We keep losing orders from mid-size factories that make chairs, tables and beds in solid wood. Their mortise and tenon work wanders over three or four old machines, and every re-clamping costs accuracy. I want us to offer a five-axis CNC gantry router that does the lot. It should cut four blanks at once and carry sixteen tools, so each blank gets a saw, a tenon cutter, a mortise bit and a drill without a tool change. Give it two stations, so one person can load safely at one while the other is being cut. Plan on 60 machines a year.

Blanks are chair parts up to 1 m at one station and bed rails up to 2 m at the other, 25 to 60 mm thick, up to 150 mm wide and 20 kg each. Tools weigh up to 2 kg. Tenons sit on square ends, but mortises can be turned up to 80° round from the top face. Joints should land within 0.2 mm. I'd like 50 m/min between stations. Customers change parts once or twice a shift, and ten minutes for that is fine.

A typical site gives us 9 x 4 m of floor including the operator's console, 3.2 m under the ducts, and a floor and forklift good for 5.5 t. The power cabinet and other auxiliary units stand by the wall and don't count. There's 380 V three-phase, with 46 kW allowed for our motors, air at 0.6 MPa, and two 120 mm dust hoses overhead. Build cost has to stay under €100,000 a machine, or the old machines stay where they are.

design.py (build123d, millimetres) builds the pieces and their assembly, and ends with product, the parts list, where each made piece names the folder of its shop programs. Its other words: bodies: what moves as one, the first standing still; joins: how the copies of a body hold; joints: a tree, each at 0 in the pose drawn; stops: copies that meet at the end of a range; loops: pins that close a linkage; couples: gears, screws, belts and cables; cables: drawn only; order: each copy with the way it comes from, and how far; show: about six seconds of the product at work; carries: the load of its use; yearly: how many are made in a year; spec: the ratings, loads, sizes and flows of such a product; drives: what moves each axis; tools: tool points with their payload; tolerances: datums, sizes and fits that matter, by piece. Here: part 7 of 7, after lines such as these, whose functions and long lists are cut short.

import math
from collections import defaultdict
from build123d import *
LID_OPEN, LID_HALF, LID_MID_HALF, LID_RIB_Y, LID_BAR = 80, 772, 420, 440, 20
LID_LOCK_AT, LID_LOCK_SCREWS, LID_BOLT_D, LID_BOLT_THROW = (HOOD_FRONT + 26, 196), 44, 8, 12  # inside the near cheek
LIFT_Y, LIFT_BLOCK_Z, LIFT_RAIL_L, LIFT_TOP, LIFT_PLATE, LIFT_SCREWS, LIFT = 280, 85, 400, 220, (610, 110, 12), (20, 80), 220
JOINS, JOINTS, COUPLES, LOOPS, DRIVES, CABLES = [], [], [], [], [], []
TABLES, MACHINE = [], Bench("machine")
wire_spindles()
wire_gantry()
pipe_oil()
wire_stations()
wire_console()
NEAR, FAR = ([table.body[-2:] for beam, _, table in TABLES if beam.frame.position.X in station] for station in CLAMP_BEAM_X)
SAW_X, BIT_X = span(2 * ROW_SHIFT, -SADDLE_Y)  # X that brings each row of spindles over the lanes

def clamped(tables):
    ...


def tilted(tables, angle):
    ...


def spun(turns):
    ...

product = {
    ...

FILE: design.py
    # Supply, from the power cabinet and the chiller (both left out) to the Connector box and the Flow monitor:
    #   380 V three-phase 125 A, with earth: five servo drives and eight spindle inverters, each with its overload trip and braking resistor
    #   48 V DC 125 A, 25 A to each clamp beam: 24 table actuators of 5 A (15 peak, for a second)
    #   220 V 2 A: the console's Power supply, which gives 24 V 10 A to controller, screen, fan, Safety relay and Sensor board-2
    #   24 V 20 A: brakes, valves, lubricator, light curtains, lid lock, switches, Sensor board-1
    #   air, 0.6 MPa: Air unit, Valve bank; water, 4 l/min: four spindles at full load warm it by 9 K
    # The six sockets: console; 48 V (12 poles of 40 A); five servos and brakes (30); eight spindles (34); encoders and EtherCAT (42); 24 V and signals (60)
    # Each rail has its breaker in the power cabinet. Bed and console have an Earth lug each; gantry, saddle and head are earthed by their motors' cores
    # Y motors, 6.5 A (19.5 peak), with brakes and encoders: drives 1 and 2 and their brake outputs; Y chain, far column; the near one on through the cross beam
    # X motor, 6.5 A (19.5 peak), with brake and encoder: drive 3 and its brake output; Y and X chains
    # Z and B motors, 8.5 A (25.5 peak), with brakes and encoders: drives 4 and 5 and their brake outputs; Y, X and, for B, Z chain
    #   (POWER is 4 x 1.5 mm2 with a pair for the brake or thermal switch)
    # Spindles, 8 A each: inverters 1 to 8 (12000 rpm at most for the saws); all three chains, yoke tube, far arm cover, hollow trunnion
    #   their water goes the same way, through the eight jackets in turn and back; the Flow monitor stops them when it fails
    # Table actuators, each with its own drive, brake and encoder: LEAD to the beam's Junction box; TRUNK (2 x 4 mm2, a 24 V pair, EtherCAT) along the trough
    # Swing clamps and rail brakes: Valve bank, Junction box, the beam's two Selector valves; stop lifts and Brake valves: Valve bank
    # Clamp switches: SENSOR to the Junction box, which also senses the clamps' pressure; lift switches: along the trough to the Connector box
    #   a station's cycle starts only with its clamps shut and under pressure, and its stop plate down
    # Balance cylinders: Air receiver, topped up from the Air unit through the Y and X chains; blow gun: Air unit
    # X and Z home switches: Sensor board-1, whose two leads run through the X and Y chains; Y home switch, lubricator: Y chain
    #   the X and Y switches are the limit switches too: a dog that comes too fast, or where the encoder doesn't expect it, stops the axis at peak torque
    # Button boxes and light curtains: through their arms and under the trough
    # On and Off buttons: Sensor board-2; pendant, keyboard, mouse, screen: CNC controller
    # Lid switch and Lid lock: inside the hood and through all three chains; the bolt draws back only when the spindles stand still
    # The three stop buttons, the Lid switch and the light curtains open the Safety relay, for a stop of category 1 (IEC 60204-1): the drives brake at
    #   peak torque (Y from full speed in 0.13 s and 60 mm), the spring brakes close after 0.2 s, and the contactors drop, the spindles' after their 3 s ramp
    # Each station's curtain is a zone of its own: it stops that station's tables always, and the gantry while either Y encoder puts it within 500 of the station
    "cables": CABLES,
    "order": MACHINE.steps,
    "show": [  # the saws trim the ends at the first station and the cutters go round the tenons; then the bits mortise on tilted tables at the second
        {"move": {"lid": -LID_OPEN, "Y": -275, "X": SAW_X - 120, "B": 180, **clamped(NEAR)}, "seconds": 1},
        {"move": {"lid bolt": LID_BOLT_THROW}, "seconds": 0.2},
        {"move": {"Z": -488, "stop 2 lift": LIFT, **spun(2)}, "seconds": 0.5},
        {"move": {"X": SAW_X + 120, **clamped(FAR), **spun(4)}, "seconds": 0.5},
        {"move": {"Z": -80, "stop 2 lift": 0, **spun(5)}, "seconds": 0.4},
        {"move": {"B": 0, "Y": -284, "X": SAW_X + 40, **spun(6)}, "seconds": 0.5},
        {"move": {"Z": -557, **spun(8)}, "seconds": 0.5},
        {"move": {"X": SAW_X - 40, **spun(9)}, "seconds": 0.3},
        {"move": {"Z": 0, **spun(10)}, "seconds": 0.5},
        {"move": {"Y": 2990, "X": BIT_X - 60, **tilted(FAR, 30), **spun(12)}, "seconds": 1.4},
        {"move": {"Z": -245, **spun(14)}, "seconds": 0.4},
        {"move": {"Y": 3020, **spun(15)}, "seconds": 0.3},
        {"move": {"Z": 0, **spun(16)}, "seconds": 0.4},
        {"move": tilted(FAR, -30), "seconds": 0.5},
    ],
    "spec": {"grams": 4500000, "volts": 380, "watts": 46000},
}
